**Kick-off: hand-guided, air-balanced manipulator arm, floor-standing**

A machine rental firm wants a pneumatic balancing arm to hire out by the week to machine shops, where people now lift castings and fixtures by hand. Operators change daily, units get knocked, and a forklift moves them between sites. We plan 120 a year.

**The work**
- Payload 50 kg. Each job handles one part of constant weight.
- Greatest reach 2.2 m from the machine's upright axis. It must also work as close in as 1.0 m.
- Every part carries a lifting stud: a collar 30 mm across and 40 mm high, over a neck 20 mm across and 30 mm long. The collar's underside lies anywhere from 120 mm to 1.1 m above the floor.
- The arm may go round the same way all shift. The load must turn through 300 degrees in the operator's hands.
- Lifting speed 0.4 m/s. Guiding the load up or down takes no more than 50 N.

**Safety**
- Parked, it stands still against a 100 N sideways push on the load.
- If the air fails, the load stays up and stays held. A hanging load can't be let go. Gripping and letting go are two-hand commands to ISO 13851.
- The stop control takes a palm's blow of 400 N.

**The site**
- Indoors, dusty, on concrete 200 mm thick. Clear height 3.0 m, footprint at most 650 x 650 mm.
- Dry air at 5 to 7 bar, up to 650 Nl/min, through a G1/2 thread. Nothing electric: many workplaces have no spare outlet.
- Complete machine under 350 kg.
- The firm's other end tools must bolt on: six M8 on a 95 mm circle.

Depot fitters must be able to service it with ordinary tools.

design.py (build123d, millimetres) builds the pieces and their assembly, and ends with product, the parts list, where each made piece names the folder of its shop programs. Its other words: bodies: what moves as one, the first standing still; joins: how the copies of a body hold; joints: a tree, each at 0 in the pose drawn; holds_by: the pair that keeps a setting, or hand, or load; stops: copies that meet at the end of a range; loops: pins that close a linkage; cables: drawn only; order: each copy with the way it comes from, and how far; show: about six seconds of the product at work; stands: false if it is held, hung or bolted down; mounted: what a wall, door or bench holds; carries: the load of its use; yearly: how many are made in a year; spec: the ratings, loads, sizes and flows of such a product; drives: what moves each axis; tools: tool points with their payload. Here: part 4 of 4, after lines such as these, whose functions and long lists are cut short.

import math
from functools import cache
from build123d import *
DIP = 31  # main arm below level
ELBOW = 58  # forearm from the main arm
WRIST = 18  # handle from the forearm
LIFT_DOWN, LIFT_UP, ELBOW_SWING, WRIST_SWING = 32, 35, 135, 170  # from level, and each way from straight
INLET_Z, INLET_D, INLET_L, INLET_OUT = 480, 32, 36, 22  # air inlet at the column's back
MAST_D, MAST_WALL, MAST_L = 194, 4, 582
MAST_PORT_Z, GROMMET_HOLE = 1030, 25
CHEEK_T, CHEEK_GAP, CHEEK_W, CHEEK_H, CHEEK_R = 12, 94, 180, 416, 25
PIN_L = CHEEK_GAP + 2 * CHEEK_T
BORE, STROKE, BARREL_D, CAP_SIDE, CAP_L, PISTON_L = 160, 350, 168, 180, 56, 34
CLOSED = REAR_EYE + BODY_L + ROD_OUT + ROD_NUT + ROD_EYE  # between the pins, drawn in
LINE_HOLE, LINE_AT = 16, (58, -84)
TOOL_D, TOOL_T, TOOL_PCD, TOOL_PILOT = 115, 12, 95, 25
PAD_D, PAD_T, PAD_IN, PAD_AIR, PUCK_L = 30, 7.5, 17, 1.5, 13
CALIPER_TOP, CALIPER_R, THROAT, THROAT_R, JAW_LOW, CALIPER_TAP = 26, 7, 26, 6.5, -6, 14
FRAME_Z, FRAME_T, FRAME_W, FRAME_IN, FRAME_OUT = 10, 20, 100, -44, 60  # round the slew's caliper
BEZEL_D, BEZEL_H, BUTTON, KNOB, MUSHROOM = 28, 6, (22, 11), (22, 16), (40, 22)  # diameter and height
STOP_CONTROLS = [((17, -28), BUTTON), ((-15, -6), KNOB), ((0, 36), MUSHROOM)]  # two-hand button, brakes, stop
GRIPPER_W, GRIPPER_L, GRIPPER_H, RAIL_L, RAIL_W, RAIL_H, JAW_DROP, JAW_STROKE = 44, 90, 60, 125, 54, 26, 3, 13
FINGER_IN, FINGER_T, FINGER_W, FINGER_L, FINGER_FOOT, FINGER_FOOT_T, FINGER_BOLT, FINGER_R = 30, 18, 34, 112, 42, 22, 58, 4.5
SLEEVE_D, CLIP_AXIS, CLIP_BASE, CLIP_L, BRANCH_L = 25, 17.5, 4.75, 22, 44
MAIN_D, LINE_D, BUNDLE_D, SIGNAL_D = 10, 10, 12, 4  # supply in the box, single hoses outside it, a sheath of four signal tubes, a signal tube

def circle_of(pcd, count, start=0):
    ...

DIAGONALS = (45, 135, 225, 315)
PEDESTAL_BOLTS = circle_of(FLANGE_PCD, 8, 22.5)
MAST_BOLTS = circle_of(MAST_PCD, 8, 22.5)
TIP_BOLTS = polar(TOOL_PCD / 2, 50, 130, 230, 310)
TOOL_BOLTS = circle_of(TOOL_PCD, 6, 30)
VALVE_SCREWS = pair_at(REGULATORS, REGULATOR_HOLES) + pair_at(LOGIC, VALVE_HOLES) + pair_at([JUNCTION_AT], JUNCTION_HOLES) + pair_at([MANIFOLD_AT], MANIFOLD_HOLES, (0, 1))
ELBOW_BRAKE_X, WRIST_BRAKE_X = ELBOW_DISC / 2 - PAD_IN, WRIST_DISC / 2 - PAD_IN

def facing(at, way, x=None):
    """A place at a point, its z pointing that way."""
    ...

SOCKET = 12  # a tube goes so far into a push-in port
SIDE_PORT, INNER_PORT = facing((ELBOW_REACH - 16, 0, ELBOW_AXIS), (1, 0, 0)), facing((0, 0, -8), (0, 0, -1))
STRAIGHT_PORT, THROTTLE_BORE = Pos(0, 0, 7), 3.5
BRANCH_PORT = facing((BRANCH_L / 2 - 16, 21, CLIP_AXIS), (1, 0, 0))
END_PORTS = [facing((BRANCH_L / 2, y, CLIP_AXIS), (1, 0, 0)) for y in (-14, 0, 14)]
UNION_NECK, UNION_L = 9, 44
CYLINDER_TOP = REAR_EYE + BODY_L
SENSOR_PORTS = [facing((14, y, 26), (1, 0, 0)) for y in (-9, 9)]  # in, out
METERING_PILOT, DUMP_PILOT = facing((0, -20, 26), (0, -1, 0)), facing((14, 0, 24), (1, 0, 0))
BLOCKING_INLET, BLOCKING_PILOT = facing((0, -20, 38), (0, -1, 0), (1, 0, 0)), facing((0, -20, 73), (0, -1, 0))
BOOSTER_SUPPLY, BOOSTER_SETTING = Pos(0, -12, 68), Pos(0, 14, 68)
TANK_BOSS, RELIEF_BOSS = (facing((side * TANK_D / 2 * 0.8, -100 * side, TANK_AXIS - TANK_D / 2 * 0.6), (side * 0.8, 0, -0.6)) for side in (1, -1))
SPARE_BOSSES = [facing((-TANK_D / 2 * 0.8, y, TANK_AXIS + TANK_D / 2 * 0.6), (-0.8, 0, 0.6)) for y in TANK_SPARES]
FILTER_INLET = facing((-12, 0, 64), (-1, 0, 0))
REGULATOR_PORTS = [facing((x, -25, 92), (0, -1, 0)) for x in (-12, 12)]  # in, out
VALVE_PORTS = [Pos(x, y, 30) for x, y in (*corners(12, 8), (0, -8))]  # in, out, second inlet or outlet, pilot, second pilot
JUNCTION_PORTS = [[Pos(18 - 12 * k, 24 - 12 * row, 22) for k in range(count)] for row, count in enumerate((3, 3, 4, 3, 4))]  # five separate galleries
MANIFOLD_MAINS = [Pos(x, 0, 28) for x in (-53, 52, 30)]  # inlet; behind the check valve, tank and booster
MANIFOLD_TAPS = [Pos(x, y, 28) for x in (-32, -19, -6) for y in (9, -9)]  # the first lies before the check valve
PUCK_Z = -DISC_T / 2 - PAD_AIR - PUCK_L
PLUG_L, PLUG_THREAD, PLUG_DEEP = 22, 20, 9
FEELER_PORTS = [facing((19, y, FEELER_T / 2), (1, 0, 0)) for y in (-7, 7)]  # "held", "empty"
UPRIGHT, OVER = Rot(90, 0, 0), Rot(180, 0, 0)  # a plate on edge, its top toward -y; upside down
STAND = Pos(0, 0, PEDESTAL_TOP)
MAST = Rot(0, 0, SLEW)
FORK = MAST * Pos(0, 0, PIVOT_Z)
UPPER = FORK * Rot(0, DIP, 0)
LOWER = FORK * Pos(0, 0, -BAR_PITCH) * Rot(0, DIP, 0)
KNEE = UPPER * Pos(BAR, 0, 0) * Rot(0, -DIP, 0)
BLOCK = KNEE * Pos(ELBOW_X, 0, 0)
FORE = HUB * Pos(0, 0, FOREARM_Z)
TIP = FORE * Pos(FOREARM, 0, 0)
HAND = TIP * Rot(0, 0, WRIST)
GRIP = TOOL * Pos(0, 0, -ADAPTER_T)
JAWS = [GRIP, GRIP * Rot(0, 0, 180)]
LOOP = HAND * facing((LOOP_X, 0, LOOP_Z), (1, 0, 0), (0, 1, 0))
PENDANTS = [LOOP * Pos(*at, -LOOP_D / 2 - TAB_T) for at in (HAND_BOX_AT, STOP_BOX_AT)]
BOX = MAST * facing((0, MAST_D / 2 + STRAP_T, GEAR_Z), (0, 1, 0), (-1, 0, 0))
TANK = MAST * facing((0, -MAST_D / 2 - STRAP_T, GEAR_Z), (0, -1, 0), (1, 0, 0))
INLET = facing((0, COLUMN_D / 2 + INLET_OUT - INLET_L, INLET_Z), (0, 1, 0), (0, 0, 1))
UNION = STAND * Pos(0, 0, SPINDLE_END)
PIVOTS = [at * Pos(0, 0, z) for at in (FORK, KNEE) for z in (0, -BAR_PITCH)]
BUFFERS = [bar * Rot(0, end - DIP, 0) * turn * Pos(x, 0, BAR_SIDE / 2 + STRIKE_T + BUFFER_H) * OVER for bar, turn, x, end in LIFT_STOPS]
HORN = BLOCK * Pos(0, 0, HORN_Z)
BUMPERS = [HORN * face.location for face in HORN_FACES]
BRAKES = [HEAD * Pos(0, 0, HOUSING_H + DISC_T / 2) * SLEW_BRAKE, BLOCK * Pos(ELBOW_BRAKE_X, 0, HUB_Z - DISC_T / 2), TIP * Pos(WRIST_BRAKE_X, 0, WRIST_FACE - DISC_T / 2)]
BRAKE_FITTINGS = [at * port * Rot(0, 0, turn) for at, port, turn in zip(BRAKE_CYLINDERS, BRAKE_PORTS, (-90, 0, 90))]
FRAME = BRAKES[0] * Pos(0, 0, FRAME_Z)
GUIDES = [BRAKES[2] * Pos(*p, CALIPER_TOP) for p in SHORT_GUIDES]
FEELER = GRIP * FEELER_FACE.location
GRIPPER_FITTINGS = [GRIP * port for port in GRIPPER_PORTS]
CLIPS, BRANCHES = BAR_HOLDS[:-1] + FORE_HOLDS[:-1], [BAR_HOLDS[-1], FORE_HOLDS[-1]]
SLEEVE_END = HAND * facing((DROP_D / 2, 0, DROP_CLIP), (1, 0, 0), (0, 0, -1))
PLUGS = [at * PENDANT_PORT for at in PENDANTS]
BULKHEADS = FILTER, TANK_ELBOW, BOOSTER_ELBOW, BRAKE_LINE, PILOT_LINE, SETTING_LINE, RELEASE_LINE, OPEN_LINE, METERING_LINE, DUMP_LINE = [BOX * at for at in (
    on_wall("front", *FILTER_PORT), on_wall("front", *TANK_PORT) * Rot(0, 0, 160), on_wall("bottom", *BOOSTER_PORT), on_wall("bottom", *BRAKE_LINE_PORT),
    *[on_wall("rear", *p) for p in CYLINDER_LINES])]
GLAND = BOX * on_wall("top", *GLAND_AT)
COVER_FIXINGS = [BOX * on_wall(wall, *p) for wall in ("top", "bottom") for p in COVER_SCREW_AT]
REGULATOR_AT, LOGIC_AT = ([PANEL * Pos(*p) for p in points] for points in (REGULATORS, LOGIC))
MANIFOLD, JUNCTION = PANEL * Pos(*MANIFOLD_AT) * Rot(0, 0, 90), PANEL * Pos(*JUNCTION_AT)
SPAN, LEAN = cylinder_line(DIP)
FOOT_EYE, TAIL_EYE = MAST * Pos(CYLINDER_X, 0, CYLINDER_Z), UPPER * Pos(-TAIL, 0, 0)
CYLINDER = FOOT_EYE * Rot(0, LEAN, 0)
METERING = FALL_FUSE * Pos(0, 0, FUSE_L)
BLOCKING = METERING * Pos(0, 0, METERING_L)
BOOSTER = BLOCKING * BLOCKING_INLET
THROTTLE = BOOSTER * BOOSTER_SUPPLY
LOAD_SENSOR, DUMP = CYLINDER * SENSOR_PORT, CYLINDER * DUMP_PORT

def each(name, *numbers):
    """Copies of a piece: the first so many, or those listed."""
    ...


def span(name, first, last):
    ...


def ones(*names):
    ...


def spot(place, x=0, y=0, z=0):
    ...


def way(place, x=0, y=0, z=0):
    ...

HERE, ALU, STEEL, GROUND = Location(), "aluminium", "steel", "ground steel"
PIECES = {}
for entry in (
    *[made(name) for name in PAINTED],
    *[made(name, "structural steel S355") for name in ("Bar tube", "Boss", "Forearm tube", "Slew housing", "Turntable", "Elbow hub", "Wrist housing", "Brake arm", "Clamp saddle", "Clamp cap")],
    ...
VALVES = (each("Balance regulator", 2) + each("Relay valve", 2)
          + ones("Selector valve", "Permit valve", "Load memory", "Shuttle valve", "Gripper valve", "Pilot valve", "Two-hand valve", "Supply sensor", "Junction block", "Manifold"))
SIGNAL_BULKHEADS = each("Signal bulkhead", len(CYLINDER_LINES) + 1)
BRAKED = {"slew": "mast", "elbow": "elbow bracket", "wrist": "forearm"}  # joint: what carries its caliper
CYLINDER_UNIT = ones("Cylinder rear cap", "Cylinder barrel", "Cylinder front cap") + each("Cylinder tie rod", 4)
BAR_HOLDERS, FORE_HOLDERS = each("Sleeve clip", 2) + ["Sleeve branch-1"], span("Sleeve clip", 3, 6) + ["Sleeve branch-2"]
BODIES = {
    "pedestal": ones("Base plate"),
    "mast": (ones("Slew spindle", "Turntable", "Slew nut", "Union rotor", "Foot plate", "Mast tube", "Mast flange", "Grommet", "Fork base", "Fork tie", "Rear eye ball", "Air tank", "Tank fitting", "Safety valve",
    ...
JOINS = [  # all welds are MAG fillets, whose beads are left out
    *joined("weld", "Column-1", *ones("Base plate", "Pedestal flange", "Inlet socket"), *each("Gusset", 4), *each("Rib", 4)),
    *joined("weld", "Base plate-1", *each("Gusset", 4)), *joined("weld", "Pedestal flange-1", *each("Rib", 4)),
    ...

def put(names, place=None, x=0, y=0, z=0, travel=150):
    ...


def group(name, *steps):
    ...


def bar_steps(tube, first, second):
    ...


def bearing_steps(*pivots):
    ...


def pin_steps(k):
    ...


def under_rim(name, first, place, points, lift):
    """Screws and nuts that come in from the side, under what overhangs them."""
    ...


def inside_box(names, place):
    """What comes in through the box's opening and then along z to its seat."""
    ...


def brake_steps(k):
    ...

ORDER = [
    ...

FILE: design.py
    group("slew spindle", put("Slew spindle-1"), put("Slew cone-1", HERE, z=-1, travel=170)),
    group("seal cap", put("Seal cap-1"), put("Slew seal-1", HERE, z=1)),
    group("slew joint", put("Slew housing-1"), put("Housing flange-1", HERE, z=-1), put("Slew cup-1", HERE, z=1), put("Slew cup-2", HERE, z=-1), put("@slew spindle", HERE, z=1, travel=200),
          put("Slew cone-2", HERE, z=-1), put("Slew nut-1", HERE, z=-1), put("Slew disc-1", HERE, z=1), put("@seal cap", HERE, z=1), put(each("Seal cap screw", 6), HERE, z=1),
          put("Turntable-1", HERE, z=1), put(each("Turntable screw", 8), HERE, z=1), put(ones("Union rotor", "Union body"), HERE, z=-1), put("Grease nipple-1", HERE, y=1)),
    group("mast", put("Foot plate-1"), put("Mast tube-1", HERE, z=1), put("Mast flange-1", HERE, z=1), put(each("Cylinder lug", 2), MAST, x=-1, z=1),
          *[put(f"Rib-{k}", MAST * Rot(0, 0, a), x=1, z=1) for k, a in enumerate(DIAGONALS, 5)], put(each("Strap", 2), TANK, z=1), put(each("Strap", 3, 4), BOX, z=1),
          put(each("Fork dowel", 2), HERE, z=1), put("Grommet-1", MAST, y=1)),
    group("fork", put("Fork base-1"), put(each("Fork cheek", 2), HERE, z=1), put("Stop plate-1", MAST, x=1), put("Stop plate-2", MAST, x=1), put("Fork tie-1", HERE, z=1),
          put("Rib-9", MAST, y=-1), put("Rib-10", MAST, y=1)),
    group("upper bar", *bar_steps("Bar tube-1", 1, 3), put("Strike plate-2", UPPER, z=1), put("Tail plate-1", UPPER, y=-1), put("Tail plate-2", UPPER, y=1), *bearing_steps(1, 3),
          put(BAR_HOLDERS, UPPER, z=1), put(each("Clip screw", 3), UPPER, z=1)),
    group("lower bar", *bar_steps("Bar tube-2", 2, 4), put("Strike plate-1", LOWER, z=-1), *bearing_steps(2, 4)),
    group("elbow spindle", put("Elbow spindle-1"), put("Elbow cone-1", HERE, z=-1)),
    group("elbow hub", put("Elbow disc-1"), put("Elbow dog-1", HERE, z=-1), put("Elbow hub-1", HERE, z=1), put(each("Disc screw", 8), HERE, z=-1)),
    group("elbow", put("Elbow block-1"), put("Elbow cheek-1", MAST, y=-1), put("Elbow cheek-2", MAST, y=1), put("Elbow stop-1", MAST, x=1),
          put("Elbow cup-1", HERE, z=1), put("Elbow cup-2", HERE, z=-1), put("@elbow spindle", HERE, z=1), put("Elbow cone-2", HERE, z=-1), put("Elbow nut-1", HERE, z=-1),
          put("Elbow lid-1", HERE, z=-1), put(each("Lid screw", 4), HERE, z=-1), put("Elbow seal-1", HERE, z=1), put("@elbow hub", HERE, z=1), put(each("Spindle screw", 6), HERE, z=1),
          *[put(f"Bumper-{k}", at, z=1, travel=20) for k, at in enumerate(BUMPERS, 1)], put("Grease nipple-2", MAST, x=1)),
    group("forearm", put("Forearm tube-1"), put("Root cap-1", FORE, x=-1), put("Tip cap-1", FORE, x=1), put(ones("Root flange", "Tip flange"), HERE, z=-1),
          put(FORE_HOLDERS, HERE, z=1), put(span("Clip screw", 4, 8), HERE, z=1)),
    group("wrist spindle", put("Wrist spindle-1"), put("Hub peg-1", HERE, z=1)),
    group("wrist", put("Wrist housing-1"), put("Wrist flange-1", HERE, z=1), put("Brake arm-1", TIP, x=1), put("Arm peg-1", HERE, z=-1), put(["Wrist cup-2", "Wrist cone-2"], HERE, z=-1),
          put("Wrist seal-1", HERE, z=-1), put("@wrist spindle", HERE, z=-1), put(ones("Wrist cup", "Wrist cone"), HERE, z=1), put("Tab washer-1", HERE, z=1), put("Wrist nut-1", HERE, z=1)),
    group("drop tube", put("Drop tube-1"), put("Tool flange-1", HERE, z=1), put("Tool flange-2", HERE, z=-1), put("Sleeve end-1", HAND, x=1), put("Clip screw-9", HAND, x=1)),
    group("handle", put("Handle post-1"), put("Handle bow-1", LOOP, x=1), put("Handle bow-2", LOOP, x=-1), put("Handle stay-1", HAND, x=-1), put("Clamp saddle-1", HAND, x=-1),
          put([*each("Handle tab", 2), "Handle plate-1"], HAND, x=-1), put(ones("Hand valve box", "Stop valve box"), HAND, x=-1), put(each("Tab screw", 6), HAND, x=1),
          put(each("Tube plug", 2), HERE, z=1, travel=30)),
    *[group(f"finger {k}", put(f"Finger-{k}"), put(f"Grip pad-{k}", JAWS[k - 1], y=-1)) for k in (1, 2)],
    group("gripper", put(["Gripper body-1", *each("Gripper jaw", 2)]), put(each("Gripper fitting", 2), GRIP, x=-1), put("Part valve-1", GRIP, x=1), put(each("Part valve screw", 2), GRIP, x=1),
          put("Adapter-1", HERE, z=1), put(each("Gripper screw", 4), HERE, z=1),
          put("@finger 1", HERE, z=-1), put("@finger 2", HERE, z=-1), put(each("Finger screw", 4), HERE, z=-1)),
    group("cylinder", put([*CYLINDER_UNIT, *ones("Cylinder rod", "Rear eye ball")]), put("Rod nut-1", CYLINDER, z=1), put(ones("Rod eye", "Rod eye ball"), CYLINDER, z=1),
          *[put(name, CYLINDER, y=1) for name in ones("Load sensor", "Dump valve", "Rise fuse", "Silencer", "Fall fuse", "Metering valve", "Blocking valve")],
          put("Booster-1", BOOSTER, z=1), put("Supply throttle-1", BOOSTER, z=1)),
    group("tank", put("Air tank-1"), put("Tank fitting-1", TANK * TANK_BOSS, z=1), put("Safety valve-1", TANK * RELIEF_BOSS, z=1), put("Drain valve-1", HERE, z=-1),
          put(each("Tank plug", 2), TANK * SPARE_BOSSES[0], z=1)),
    group("box", put("Control box-1"), *[inside_box([f"Clinch nut-{k}"], at) for k, at in enumerate(COVER_FIXINGS, 1)]),
    *[step for k in (1, 2, 3) for step in brake_steps(k)],

    put(each("Anchor", 4)), put("@pedestal", HERE, z=1), put(each("Anchor washer", 4), HERE, z=1, travel=40), put(each("Anchor nut", 4), HERE, z=1, travel=40),
    put("@slew joint", HERE, z=1), *under_rim("Pedestal bolt", 1, HERE, PEDESTAL_BOLTS, 60), *under_rim("Pedestal nut", 1, HERE, PEDESTAL_BOLTS, -20),
    put("Hatch-1", HERE, y=1), put(each("Hatch screw", 2), HERE, y=1),
    put("@mast", HERE, z=1), *under_rim("Mast screw", 1, MAST, MAST_BOLTS, 100),
    put("@brake 1", FRAME, x=1), {"put": ["Caliper frame-1"], "path": [[0, 0, CALIPER_TOP - FRAME_Z + 1], way(FRAME, x=150)]}, put("Frame hanger-1", FRAME, x=1), put(each("Frame screw", 4), HERE, z=1, travel=80),
    put("@fork", HERE, z=1), put(each("Fork screw", 6), HERE, z=1, travel=40), *[put(f"Buffer-{k}", at, z=1, travel=180) for k, at in enumerate(BUFFERS, 1)],
    put("@lower bar", MAST, x=1, travel=200), *pin_steps(2), put("@upper bar", UPPER, x=1, travel=550), *pin_steps(1),
    put("@elbow", MAST, x=1), *pin_steps(3), *pin_steps(4),
    put("@cylinder", MAST, x=-1, travel=200), *pin_steps(5), *pin_steps(6),
    put("@brake 2", MAST, x=1), put("Caliper keeper-1", MAST, x=1), put(each("Keeper screw", 2), MAST, x=1),
    put("@forearm", HERE, z=1), put(each("Root screw", 6), HERE, z=1), put("@wrist", HERE, z=-1), *under_rim("Flange screw", 1, TIP, TIP_BOLTS, -25),
    put("Wrist disc-1", HERE, z=-1), put("@drop tube", HERE, z=-1, travel=30), *under_rim("Hub screw", 1, HAND, TOOL_BOLTS, -35),
    put("@brake 3", TIP, x=1), put(each("Short guide", 2), HERE, z=1, travel=30), put(each("Short guide screw", 2), HERE, z=1, travel=30),
    put("@handle", HAND, x=1), put("Clamp cap-1", HAND, x=-1), put(each("Clamp screw", 6), HAND, x=-1),
    put("@gripper", HERE, z=-1, travel=30), *under_rim("Tool screw", 1, HAND, TOOL_BOLTS, 30),
    put("@tank", TANK, z=1), put(each("Tank screw", 4), TANK, z=1),
    put("@box", BOX, z=1), put("Valve panel-1", BOX, z=1, travel=200), put(each("Panel screw", 4), BOX, z=1, travel=200),
    *[step for k, (name, at) in enumerate(zip(("Filter regulator-1", *each("Bulkhead elbow", 2), *SIGNAL_BULKHEADS), BULKHEADS), 1) for step in (put(name, at, z=1), inside_box([f"Bulkhead nut-{k}"], at))],
    put("Sleeve gland-1", HERE, z=1), inside_box(["Gland nut-1"], GLAND), put(VALVES, BOX, z=1, travel=200),
    put(each("Valve screw", len(VALVE_SCREWS)), BOX, z=1, travel=200), put("Box cover-1", BOX, z=1), put(each("Box screw", 2), HERE, z=1, travel=20), put(each("Box screw", 3, 4), HERE, z=-1, travel=20)]


def via(body, place, *points):
    """Free points of a hose; its heading there follows from its neighbours."""
    return [[body, spot(place, *p), None] for p in points]


def out_of(body, port, length=16):
    """A tube that sits in a push-in port and leaves it."""
    return [[body, spot(port, z=z), way(port, z=1)] for z in (length - SOCKET, length)]


def into(body, port, length=16):
    return [[body, at, [-v for v in heading]] for body, at, heading in out_of(body, port, length)[::-1]]


def clipped(body, clips, length=CLIP_L):
    return [[body, spot(clip, x, 0, CLIP_AXIS), way(clip, x=1)] for clip in clips for x in (-length / 2, length / 2)]


def hose(d, *runs, finish="black rubber"):
    through = [station for run in runs for station in run]
    for before, here, after in zip([through[0], *through], through, [*through[1:], through[-1]]):
        if here[2] is None:
            legs = [Vector(*b[1]) - Vector(*a[1]) for a, b in ((before, here), (here, after)) if a is not b]
            here[2] = [round(v, 4) for v in sum((leg.normalized() / leg.length for leg in legs), Vector()).normalized()]
    return {"d": d, "finish": finish, "through": through}


def jumper(first, second, *over, d=SIGNAL_D):
    """A tube in the control box, from port to port over points of the box."""
    return hose(d, out_of("mast", first), via("mast", BOX, *over), into("mast", second), finish="blue plastic")


EMPTY, LOADED = ([at * port for port in REGULATOR_PORTS] for at in REGULATOR_AT)
SELECTOR, LOAD_RELAY, LOAD_PERMIT, MEMORY, SHUTTLE, GRIP_VALVE, MODE, BRAKE_RELAY, TWO_HAND, SUPPLY_SENSOR = ([at * port for port in VALVE_PORTS] for at in LOGIC_AT)
OPEN, NO_PART, RELEASE, RUN, BRAKE_AIR = ([JUNCTION * port for port in gallery] for gallery in JUNCTION_PORTS)
MAINS, (LINE_TAP, *TANK_TAPS) = [MANIFOLD * p for p in MANIFOLD_MAINS], [MANIFOLD * p for p in MANIFOLD_TAPS]
UNION_INLET = UNION * facing((0, 0, -UNION_NECK - UNION_L), (0, 0, -1))
SLEEVE_TUBES = [GLAND * Pos(*p, 4) * OVER for p in circle_of(15, 10) + circle_of(6, 4)]
SHEATH_END = GRIP * facing((-56, 34, -2), (1, -2, -2), (0, -1, 1))  # here the gripper's sheath is stripped back
GRIPPER_TUBES = [SHEATH_END * Pos(*p) for p in circle_of(6, 4)]

# Supply: one rail of dry air at 5 to 7 bar, set to 5, and 500 Nl/min while the load rises at full speed; nothing is electric, and nothing bleeds.
# Inlet valve > rotary union > filter-regulator > manifold > its check valve > tank, regulators, booster, gripper valve, load memory and brake relay.
# Stop: from before the check valve > supply sensor > stop button > "run", which opens the blocking valve and feeds all buttons and knobs.
#   The stop button, the shut inlet valve, a failing supply or a cut "run" tube vents it: the lift is shut in, the springs set all three brakes, and no button acts.
#   Gripper valve and load memory stay as they were, so the jaws don't move. Nothing opens them by hand.
#   For service the arm is let down by the blocking valve's vent, and the tank is drained until its gauge shows zero; the gripper's spring then shuts the jaws.
# Brakes: "run" > knob on the stop valve box > "free" > brake relay > air that draws the pucks back. A brake whose tube is cut sets, and stays set without air.
# Grip: a guarded button on each box, both held > two-hand valve > pilot valve; with the knob on the hand valve box at "grip" > gripper valve closes the jaws.
# Load: gripper's closing air > part valve > "held", only while the jaws stand at the collar's width. "held" and the "load" button together set the load memory
#   > load permit > selector. So nothing loads the arm without a command, and a cut signal tube on the tool doesn't unload it.
# Release: both buttons held with the knob at "release" shut the load permit and the metering valve. A load that still hangs sinks at some 0.2 m/s, and only while they are held.
#   Once it stands the cylinder's pressure falls under 1.4 bar, and "release" > load sensor > gripper valve opens the jaws.
# Lift: empty or loaded regulator > selector > pilot of the booster; supply throttle > booster > blocking valve > metering valve > fall fuse > rod side of the cylinder.
#   Taking up the load draws 550 Nl/min at most and lasts up to 0.5 s; setting it down vents 250 Nl/min at most and lasts 0.6 s at level, 1.3 s at the top.
#   Neither trips a fuse. The fall fuse shuts at 0.75 m/s of the loaded tool, or at once if the booster loses its pilot, and the load then creeps down at 0.1 m/s.
# Lost part: the jaws run on to their end > part valve > "empty". That, or open jaws > shuttle > "no part", which clears the load memory and opens the dump valve.
#   It vents the cylinder past fuse and blocking valve, so also at a stop, to 1.4 bar in about 0.25 s; the rise fuse shuts at 0.7 m/s and cushions the piston from below.
#   The tool still springs up 0.2 to 0.3 m, at up to 1 m/s, before it floats; it is the lips under the collar and the gripper's spring that keep a part from being lost.
# The sleeve holds fourteen 4 mm tubes: four for each box, four for the gripper, and one each for the elbow and wrist brakes.
CABLES = [
    # inlet to the rotary union, inside the column
    hose(12, out_of("pedestal", INLET * OVER * SIDE_PORT), into("pedestal", UNION_INLET)),
    # union to the filter, out through the mast's grommet
    hose(12, out_of("mast", UNION * Pos(0, 0, 14)), via("mast", MAST, (0, 0, 900), (0, 0, 965), (0, 20, 1011)), out_of("mast", MAST * facing((0, MAST_D / 2 - 16, MAST_PORT_Z), (0, 1, 0)), 20),
         via("mast", MAST, (17, 152, 1010), (93, 177, 982), (157, 206, 1006), (187, 224, 1085), (193, 226, 1180)), into("mast", FILTER * FILTER_INLET)),
    # box to tank and slew brake; to the booster's supply and pilot, the blocking valve's pilot, the load sensor and back, and the pilots of metering and dump valve
    hose(12, out_of("mast", TANK_ELBOW * SIDE_PORT), via("mast", MAST, (151, 182, 1220), (150, 132, 1146), (145, 39, 1113), (128, -45, 1116)), into("mast", TANK * TANK_BOSS * Pos(0, 0, 4) * STRAIGHT_PORT)),
    hose(LINE_D, out_of("mast", BRAKE_LINE * Pos(0, 0, 5)), via("mast", MAST, (32, 189, 984), (-6, 189, 928), (-63, 187, 863), (-111, 160, 822)), into("slew caliper", BRAKE_FITTINGS[0] * SIDE_PORT)),
    hose(12, out_of("mast", BOOSTER_ELBOW * SIDE_PORT), via("mast", MAST, (-229, 224, 1086), (-277, 214, 1226)), into("cylinder", THROTTLE * STRAIGHT_PORT)),
    *[hose(LINE_D, out_of("mast", line * Pos(0, 0, 5)), via("mast", MAST, *over), into("cylinder", port)) for line, port, *over in (
        (SETTING_LINE, BOOSTER * BOOSTER_SETTING, (-217, 207, 1161), (-264, 227, 1259)), (PILOT_LINE, BLOCKING * BLOCKING_PILOT, (-229, 216, 1125), (-274, 259, 1302)),
        (RELEASE_LINE, LOAD_SENSOR * SENSOR_PORTS[0], (-229, 186, 1204), (-298, 132, 1333)), (OPEN_LINE, LOAD_SENSOR * SENSOR_PORTS[1], (-234, 186, 1247), (-307, 141, 1342)),
        (METERING_LINE, METERING * METERING_PILOT, (-217, 221, 1226), (-265, 175, 1340)), (DUMP_LINE, DUMP * DUMP_PILOT, (-208, 213, 1268), (-231, 148, 1351)))],
    # the sleeve from the box to the handle, with a loop at lift, elbow and wrist. The tubes inside sleeve and sheaths are not drawn
    hose(SLEEVE_D, out_of("mast", GLAND, 20), via("mast", MAST, (38, 158, 1498), (6, 152, 1519), (-108, 103, 1516), (-146, 35, 1489), (-147, -74, 1502), (-106, -128, 1598), (-67, -100, 1713), (-17, -85, 1833)),
         via("upper bar", MAST, (105, -71, 1874), (173, -40, 1840)), clipped("upper bar", CLIPS[:2]), clipped("upper bar", BRANCHES[:1], BRANCH_L),
         via("elbow bracket", FORE, (-14, 148, -28), (82, 144, -68), (118, 154, -70), (191, 229, -6), (138, 280, 81), (8, 240, 106), (-42, 169, 86)),
         via("forearm", FORE, (-50, 61, 89), (-33, 33, 93)), clipped("forearm", CLIPS[2:]), clipped("forearm", BRANCHES[1:], BRANCH_L),
         via("forearm", TIP, (61, 3, 91), (156, 9, 47), (200, 28, -36), (165, 52, -149), (138, 54, -188), (79, 27, -304)), clipped("drop tube", [SLEEVE_END], BRANCH_L - 2)),
    # from its branches to the elbow and wrist brakes; from its end to both boxes and the gripper
    hose(LINE_D, out_of("upper bar", BRANCHES[0] * BRANCH_PORT), via("elbow bracket", KNEE, (-15, 70, 64), (29, 124, -18)), out_of("elbow bracket", KNEE * facing((LINE_AT[0], PIN_L / 2, LINE_AT[1]), (0, -1, 0)), 12),
         out_of("elbow bracket", KNEE * facing((LINE_AT[0], -CHEEK_GAP / 2, LINE_AT[1]), (0, -1, 0)), 12),
         via("elbow bracket", KNEE, (166, -108, -98), (233, -71, -93)), into("elbow caliper", BRAKE_FITTINGS[1] * SIDE_PORT)),
    hose(LINE_D, out_of("forearm", BRANCHES[1] * BRANCH_PORT), via("forearm", TIP, (76, 24, 77), (126, 48, 18), (124, 89, -55), (115, 85, -129)), into("wrist caliper", BRAKE_FITTINGS[2] * SIDE_PORT)),
    hose(BUNDLE_D, out_of("drop tube", SLEEVE_END * END_PORTS[0]), via("drop tube", HAND, (69, -10, -684), (169, 11, -710), (258, -4, -657), (278, -62, -629), (262, -109, -649)), into("drop tube", PLUGS[0], PLUG_L)),
    hose(BUNDLE_D, out_of("drop tube", SLEEVE_END * END_PORTS[1]), via("drop tube", HAND, (73, -1, -675), (107, -8, -688), (160, -19, -671), (206, -5, -630), (243, 69, -623)), into("drop tube", PLUGS[1], PLUG_L)),
    hose(BUNDLE_D, out_of("drop tube", SLEEVE_END * END_PORTS[2]), via("drop tube", HAND, (40, 41, -696), (21, 70, -754), (-34, 65, -902), (-61, 64, -998)), out_of("drop tube", SHEATH_END, 0)),
    # on the gripper: open and close; "held" and "empty", which lie close round its body above the rail
    *[hose(SIGNAL_D, out_of("drop tube", core_end, 0), into("drop tube", at * SIDE_PORT)) for core_end, at in zip(GRIPPER_TUBES, GRIPPER_FITTINGS)],
    hose(SIGNAL_D, out_of("drop tube", GRIPPER_TUBES[3], 0), via("drop tube", GRIP, (-33, 37, -25), (-26, 44, -28), (4, 59, -28)), into("drop tube", FEELER * FEELER_PORTS[0])),
    hose(SIGNAL_D, out_of("drop tube", GRIPPER_TUBES[2], 0), via("drop tube", GRIP, (-41, 35, -24), (-33, 43, -29), (4, 64, -23)), into("drop tube", FEELER * FEELER_PORTS[1])),
    # in the control box
    jumper(FILTER * INNER_PORT, MAINS[0], (-78, 29, 117), (-65, 11, 110), (-60, -8, 98), d=MAIN_D),  # supply
    jumper(MAINS[1], TANK_ELBOW * INNER_PORT, (-50, 35, 123), (9, 18, 161), (47, 86, 143), (-31, 115, 105), d=MAIN_D),  # reserve
    jumper(MAINS[2], BOOSTER_ELBOW * INNER_PORT, (44, -45, 138), d=MAIN_D),  # to the booster
    jumper(TANK_TAPS[1], LOADED[0], (-7, -16, 105)),  # to the loaded setting
    jumper(TANK_TAPS[3], EMPTY[0], (-45, 6, 88)),  # to the empty setting
    jumper(TANK_TAPS[4], MEMORY[0], (-32, 0, 82)),  # to the load memory
    jumper(TANK_TAPS[2], GRIP_VALVE[0], (-33, -24, 89)),  # to the gripper valve
    jumper(TANK_TAPS[0], BRAKE_RELAY[0], (-33, -48, 96)),  # to the brake relay
    jumper(EMPTY[1], SELECTOR[0], (27, 7, 91)),  # empty setting
    jumper(LOADED[1], SELECTOR[2], (69, -51, 142), (59, 30, 161)),  # loaded setting
    jumper(SELECTOR[1], SETTING_LINE * INNER_PORT, (54, -28, 104)),  # the setting chosen, to the booster
    jumper(LINE_TAP, SUPPLY_SENSOR[0], (-46, -77, 108)),  # control air
    jumper(SUPPLY_SENSOR[1], SLEEVE_TUBES[0], (-40, 18, 104)),  # on to the stop valve box
    jumper(RUN[0], SLEEVE_TUBES[10], (-95, -45, 111), (-77, 66, 75)),  # "run", from the stop button
    jumper(RUN[1], PILOT_LINE * INNER_PORT, (9, -128, 104)),  # "run" opens the blocking valve
    jumper(RUN[2], SLEEVE_TUBES[13], (-75, -1, 91), (-79, 84, 60)),  # "run" feeds the hand valve box
    jumper(TWO_HAND[0], SLEEVE_TUBES[1], (-23, 34, 77)),  # from one two-hand button
    jumper(TWO_HAND[2], SLEEVE_TUBES[2], (-17, 29, 73)),  # from the other
    jumper(TWO_HAND[1], MODE[0], (76, -113, 74), (63, -94, 74)),  # both are held
    jumper(MODE[3], SLEEVE_TUBES[11], (-37, 49, 56)),  # the knob stands at "release"
    jumper(MODE[2], GRIP_VALVE[4], (28, -43, 104)),  # "grip" closes the jaws
    jumper(MODE[1], RELEASE[0], (17, -86, 113)),  # "release"
    jumper(RELEASE[1], LOAD_PERMIT[3], (-19, -72, 134)),  # "release" takes the load setting off
    jumper(RELEASE[2], METERING_LINE * INNER_PORT, (1, -55, 119)),  # "release" slows the cylinder's exhaust
    jumper(RELEASE[3], RELEASE_LINE * INNER_PORT, (-19, -67, 145)),  # "release", to the load sensor
    jumper(GRIP_VALVE[3], OPEN_LINE * INNER_PORT, (22, -18, 103)),  # and back, once the load stands: it opens the jaws
    jumper(GRIP_VALVE[1], OPEN[0], (-21, -59, 86)),  # "open"
    jumper(OPEN[1], SLEEVE_TUBES[7], (-86, 68, 59)),  # gripper's opening side
    jumper(OPEN[2], SHUTTLE[0], (18, -48, 109)),  # "open" counts as "no part"
    jumper(GRIP_VALVE[2], SLEEVE_TUBES[4], (-41, 76, 60)),  # gripper's closing side
    jumper(LOAD_RELAY[3], SLEEVE_TUBES[5], (-28, 79, 76), (-56, 122, 42)),  # "held", from the part valve
    jumper(LOAD_RELAY[0], SLEEVE_TUBES[6], (-26, 63, 75), (-48, 99, 42)),  # "load", from its button
    jumper(LOAD_RELAY[1], MEMORY[3], (1, 13, 142)),  # both together set the load memory
    jumper(MEMORY[1], LOAD_PERMIT[0], (35, -14, 81)),  # "loaded"
    jumper(LOAD_PERMIT[1], SELECTOR[3], (70, 12, 86)),  # "loaded" chooses the load setting
    jumper(SHUTTLE[2], SLEEVE_TUBES[3], (20, 81, 76)),  # "empty", from the part valve
    jumper(SHUTTLE[1], NO_PART[0], (5, -67, 107)),  # "no part"
    jumper(NO_PART[1], DUMP_LINE * INNER_PORT, (9, -21, 110)),  # "no part" opens the dump valve
    jumper(NO_PART[2], MEMORY[4], (-45, -51, 104)),  # and clears the load memory
    jumper(BRAKE_RELAY[3], SLEEVE_TUBES[12], (-66, -21, 90), (-70, 55, 60)),  # "free"
    jumper(BRAKE_RELAY[1], BRAKE_AIR[0], (-22, -102, 88)),  # air that lifts the brakes
    jumper(BRAKE_AIR[1], BRAKE_LINE * INNER_PORT, (-55, -124, 73)),  # slew brake
    jumper(BRAKE_AIR[2], SLEEVE_TUBES[9], (-75, 22, 98)),  # elbow brake
    jumper(BRAKE_AIR[3], SLEEVE_TUBES[8], (-83, 24, 96)),  # wrist brake
]


def hinge(name, on, moves, place, axis, limits=None):
    return {"name": name, "type": "hinge", "on": on, "moves": moves, "at": spot(place), "axis": axis} | ({"range": limits} if limits else {})


PLUMB, RAISE = [0, 0, 1], way(MAST, y=-1)
PAYLOAD = 50

product = {
    "name": "Pneumatic balancing manipulator",
    "yearly": 120,
    "pieces": PIECES,
    "bodies": BODIES,
    "joins": JOINS,
    "joints": [
        hinge("slew", "pedestal", "mast", STAND, PLUMB),
        hinge("lift", "mast", "upper bar", FORK, RAISE, [DIP - LIFT_DOWN, DIP + LIFT_UP]),
        hinge("lower pivot", "mast", "lower bar", LOWER, RAISE),
        hinge("outer pivot", "upper bar", "elbow bracket", KNEE, RAISE),
        hinge("cylinder foot", "mast", "cylinder", FOOT_EYE, RAISE),
        {"name": "stroke", "type": "slide", "on": "cylinder", "moves": "piston", "at": spot(CYLINDER, z=CYLINDER_TOP), "axis": way(CYLINDER, z=1), "range": [CLOSED - SPAN, CLOSED + STROKE - SPAN]},
        hinge("elbow", "elbow bracket", "forearm", BLOCK, PLUMB, [-ELBOW_SWING - ELBOW, ELBOW_SWING - ELBOW]),
        hinge("wrist", "forearm", "drop tube", TIP, PLUMB, [-WRIST_SWING - WRIST, WRIST_SWING - WRIST]),
        *[{"name": f"jaw {k}", "type": "slide", "on": "drop tube", "moves": f"jaw {k}", "at": spot(at, 0, FINGER_BOLT, -GRIPPER_H), "axis": way(at, y=-1), "range": [0, JAW_STROKE]} for k, at in enumerate(JAWS, 1)],
        *[{"name": f"{joint} float", "type": "slide", "on": body, "moves": f"{joint} caliper", "at": spot(at), "axis": PLUMB, "range": [0, PAD_AIR], "holds_by": "load"}
          for (joint, body), at in zip(BRAKED.items(), (FRAME, HORN * Pos(ELBOW_BRAKE_X, 0), GUIDES[0]))],  # a caliper follows its disc; it sinks back by its weight until the upper pad lies on it
        *[{"name": f"{joint} brake", "type": "slide", "on": f"{joint} caliper", "moves": f"{joint} puck", "at": spot(at, z=PUCK_Z), "axis": PLUMB, "range": [0, PAD_AIR], "holds_by": "load"}
          for joint, at in zip(BRAKED, BRAKES)]],
    "loops": [{"between": ["lower bar", "elbow bracket"], "at": spot(PIVOTS[3]), "axis": RAISE}, {"between": ["piston", "upper bar"], "type": "ball", "at": spot(TAIL_EYE), "axis": RAISE}],
    "stops": [
        {"joint": "lift", "at": DIP - LIFT_DOWN, "between": ["Strike plate-1", "Buffer-1"]}, {"joint": "lift", "at": DIP + LIFT_UP, "between": ["Strike plate-2", "Buffer-2"]},
        {"joint": "elbow", "at": ELBOW_SWING - ELBOW, "between": ["Elbow dog-1", "Bumper-1"]}, {"joint": "elbow", "at": -ELBOW_SWING - ELBOW, "between": ["Elbow dog-1", "Bumper-2"]},
        *[{"joint": "wrist", "at": side * WRIST_SWING - WRIST, "between": ["Hub peg-1", "Arm peg-1"]} for side in (-1, 1)],
        *[{"joint": f"{joint} {what}", "at": at, "between": [f"Brake {pad}-{k}", f"{joint.title()} disc-1"]}
          for k, joint in enumerate(BRAKED, 1) for what, at, pad in (("float", 0, "pad"), ("float", PAD_AIR, "puck"), ("brake", PAD_AIR, "puck"))]],
    # The regulators are stopped at 2.5 bar: 4.7 kN on the tail, enough for 69 kg. Load and lever fall alike as the bars tilt. The empty arm floats at 1.3 bar, the loaded one at 2.2.
    # The lift has no brake: its blocking valve shuts the air in. The three plumb axes are turned by hand; without air their brakes hold 270, 145 and 37 N m.
    "drives": [{"joint": "lift", "by": ["Cylinder barrel-1", "Cylinder rod-1"], "rated": 1400, "peak": 1400, "speed": 25},
               *[{"joint": f"jaw {k}", "by": ["Gripper body-1", f"Gripper jaw-{k}"], "rated": 900, "peak": 900, "speed": 15} for k in (1, 2)]],
    "tools": [{"on": "Gripper body-1", "at": spot(GRIP, z=-GRIPPER_H - FINGER_L), "payload_kg": PAYLOAD}],
    "cables": CABLES,
    "order": ORDER,
    "show": [{"move": {"jaw 1": JAW_STROKE, "jaw 2": JAW_STROKE}, "seconds": 0.9}, {"move": {"lift": 55}, "seconds": 2.2},
             {"move": {"slew": 70, "elbow": -100, "wrist": 90}, "seconds": 2}, {"move": {"lift": 20}, "seconds": 1.4},
             {"move": {"jaw 1": 0, "jaw 2": 0}, "seconds": 0.9}, {"move": {"slew": 0, "lift": 0, "elbow": 0, "wrist": 0}, "seconds": 2}],
    "carries": [{"on": each("Finger", 2), "newtons": round(9.81 * PAYLOAD)}],
    "stands": False,
    "mounted": ["Base plate-1", *each("Anchor", 4)],
    "spec": {
        "grams": 260000,
        "loads": [{"on": "Stop valve box-1", "newtons": 400, "way": way(PENDANTS[1], z=-1), "at": spot(PENDANTS[1], *STOP_CONTROLS[2][0], MUSHROOM[1])}],  # a palm's blow on the stop
        "mates": [["Inlet socket-1", "G1/2"], ["Tool flange-2", f"PCD {TOOL_PCD}"]],
        "flows": [{"of": "air", "bar": 7, "in": spot(INLET, z=INLET_L + 30), "out": spot(INLET * OVER * SIDE_PORT, z=2), "bore": 8},
                  {"of": "air", "bar": 7, "in": spot(UNION_INLET, z=2), "out": spot(UNION, z=16), "bore": 8}]}}
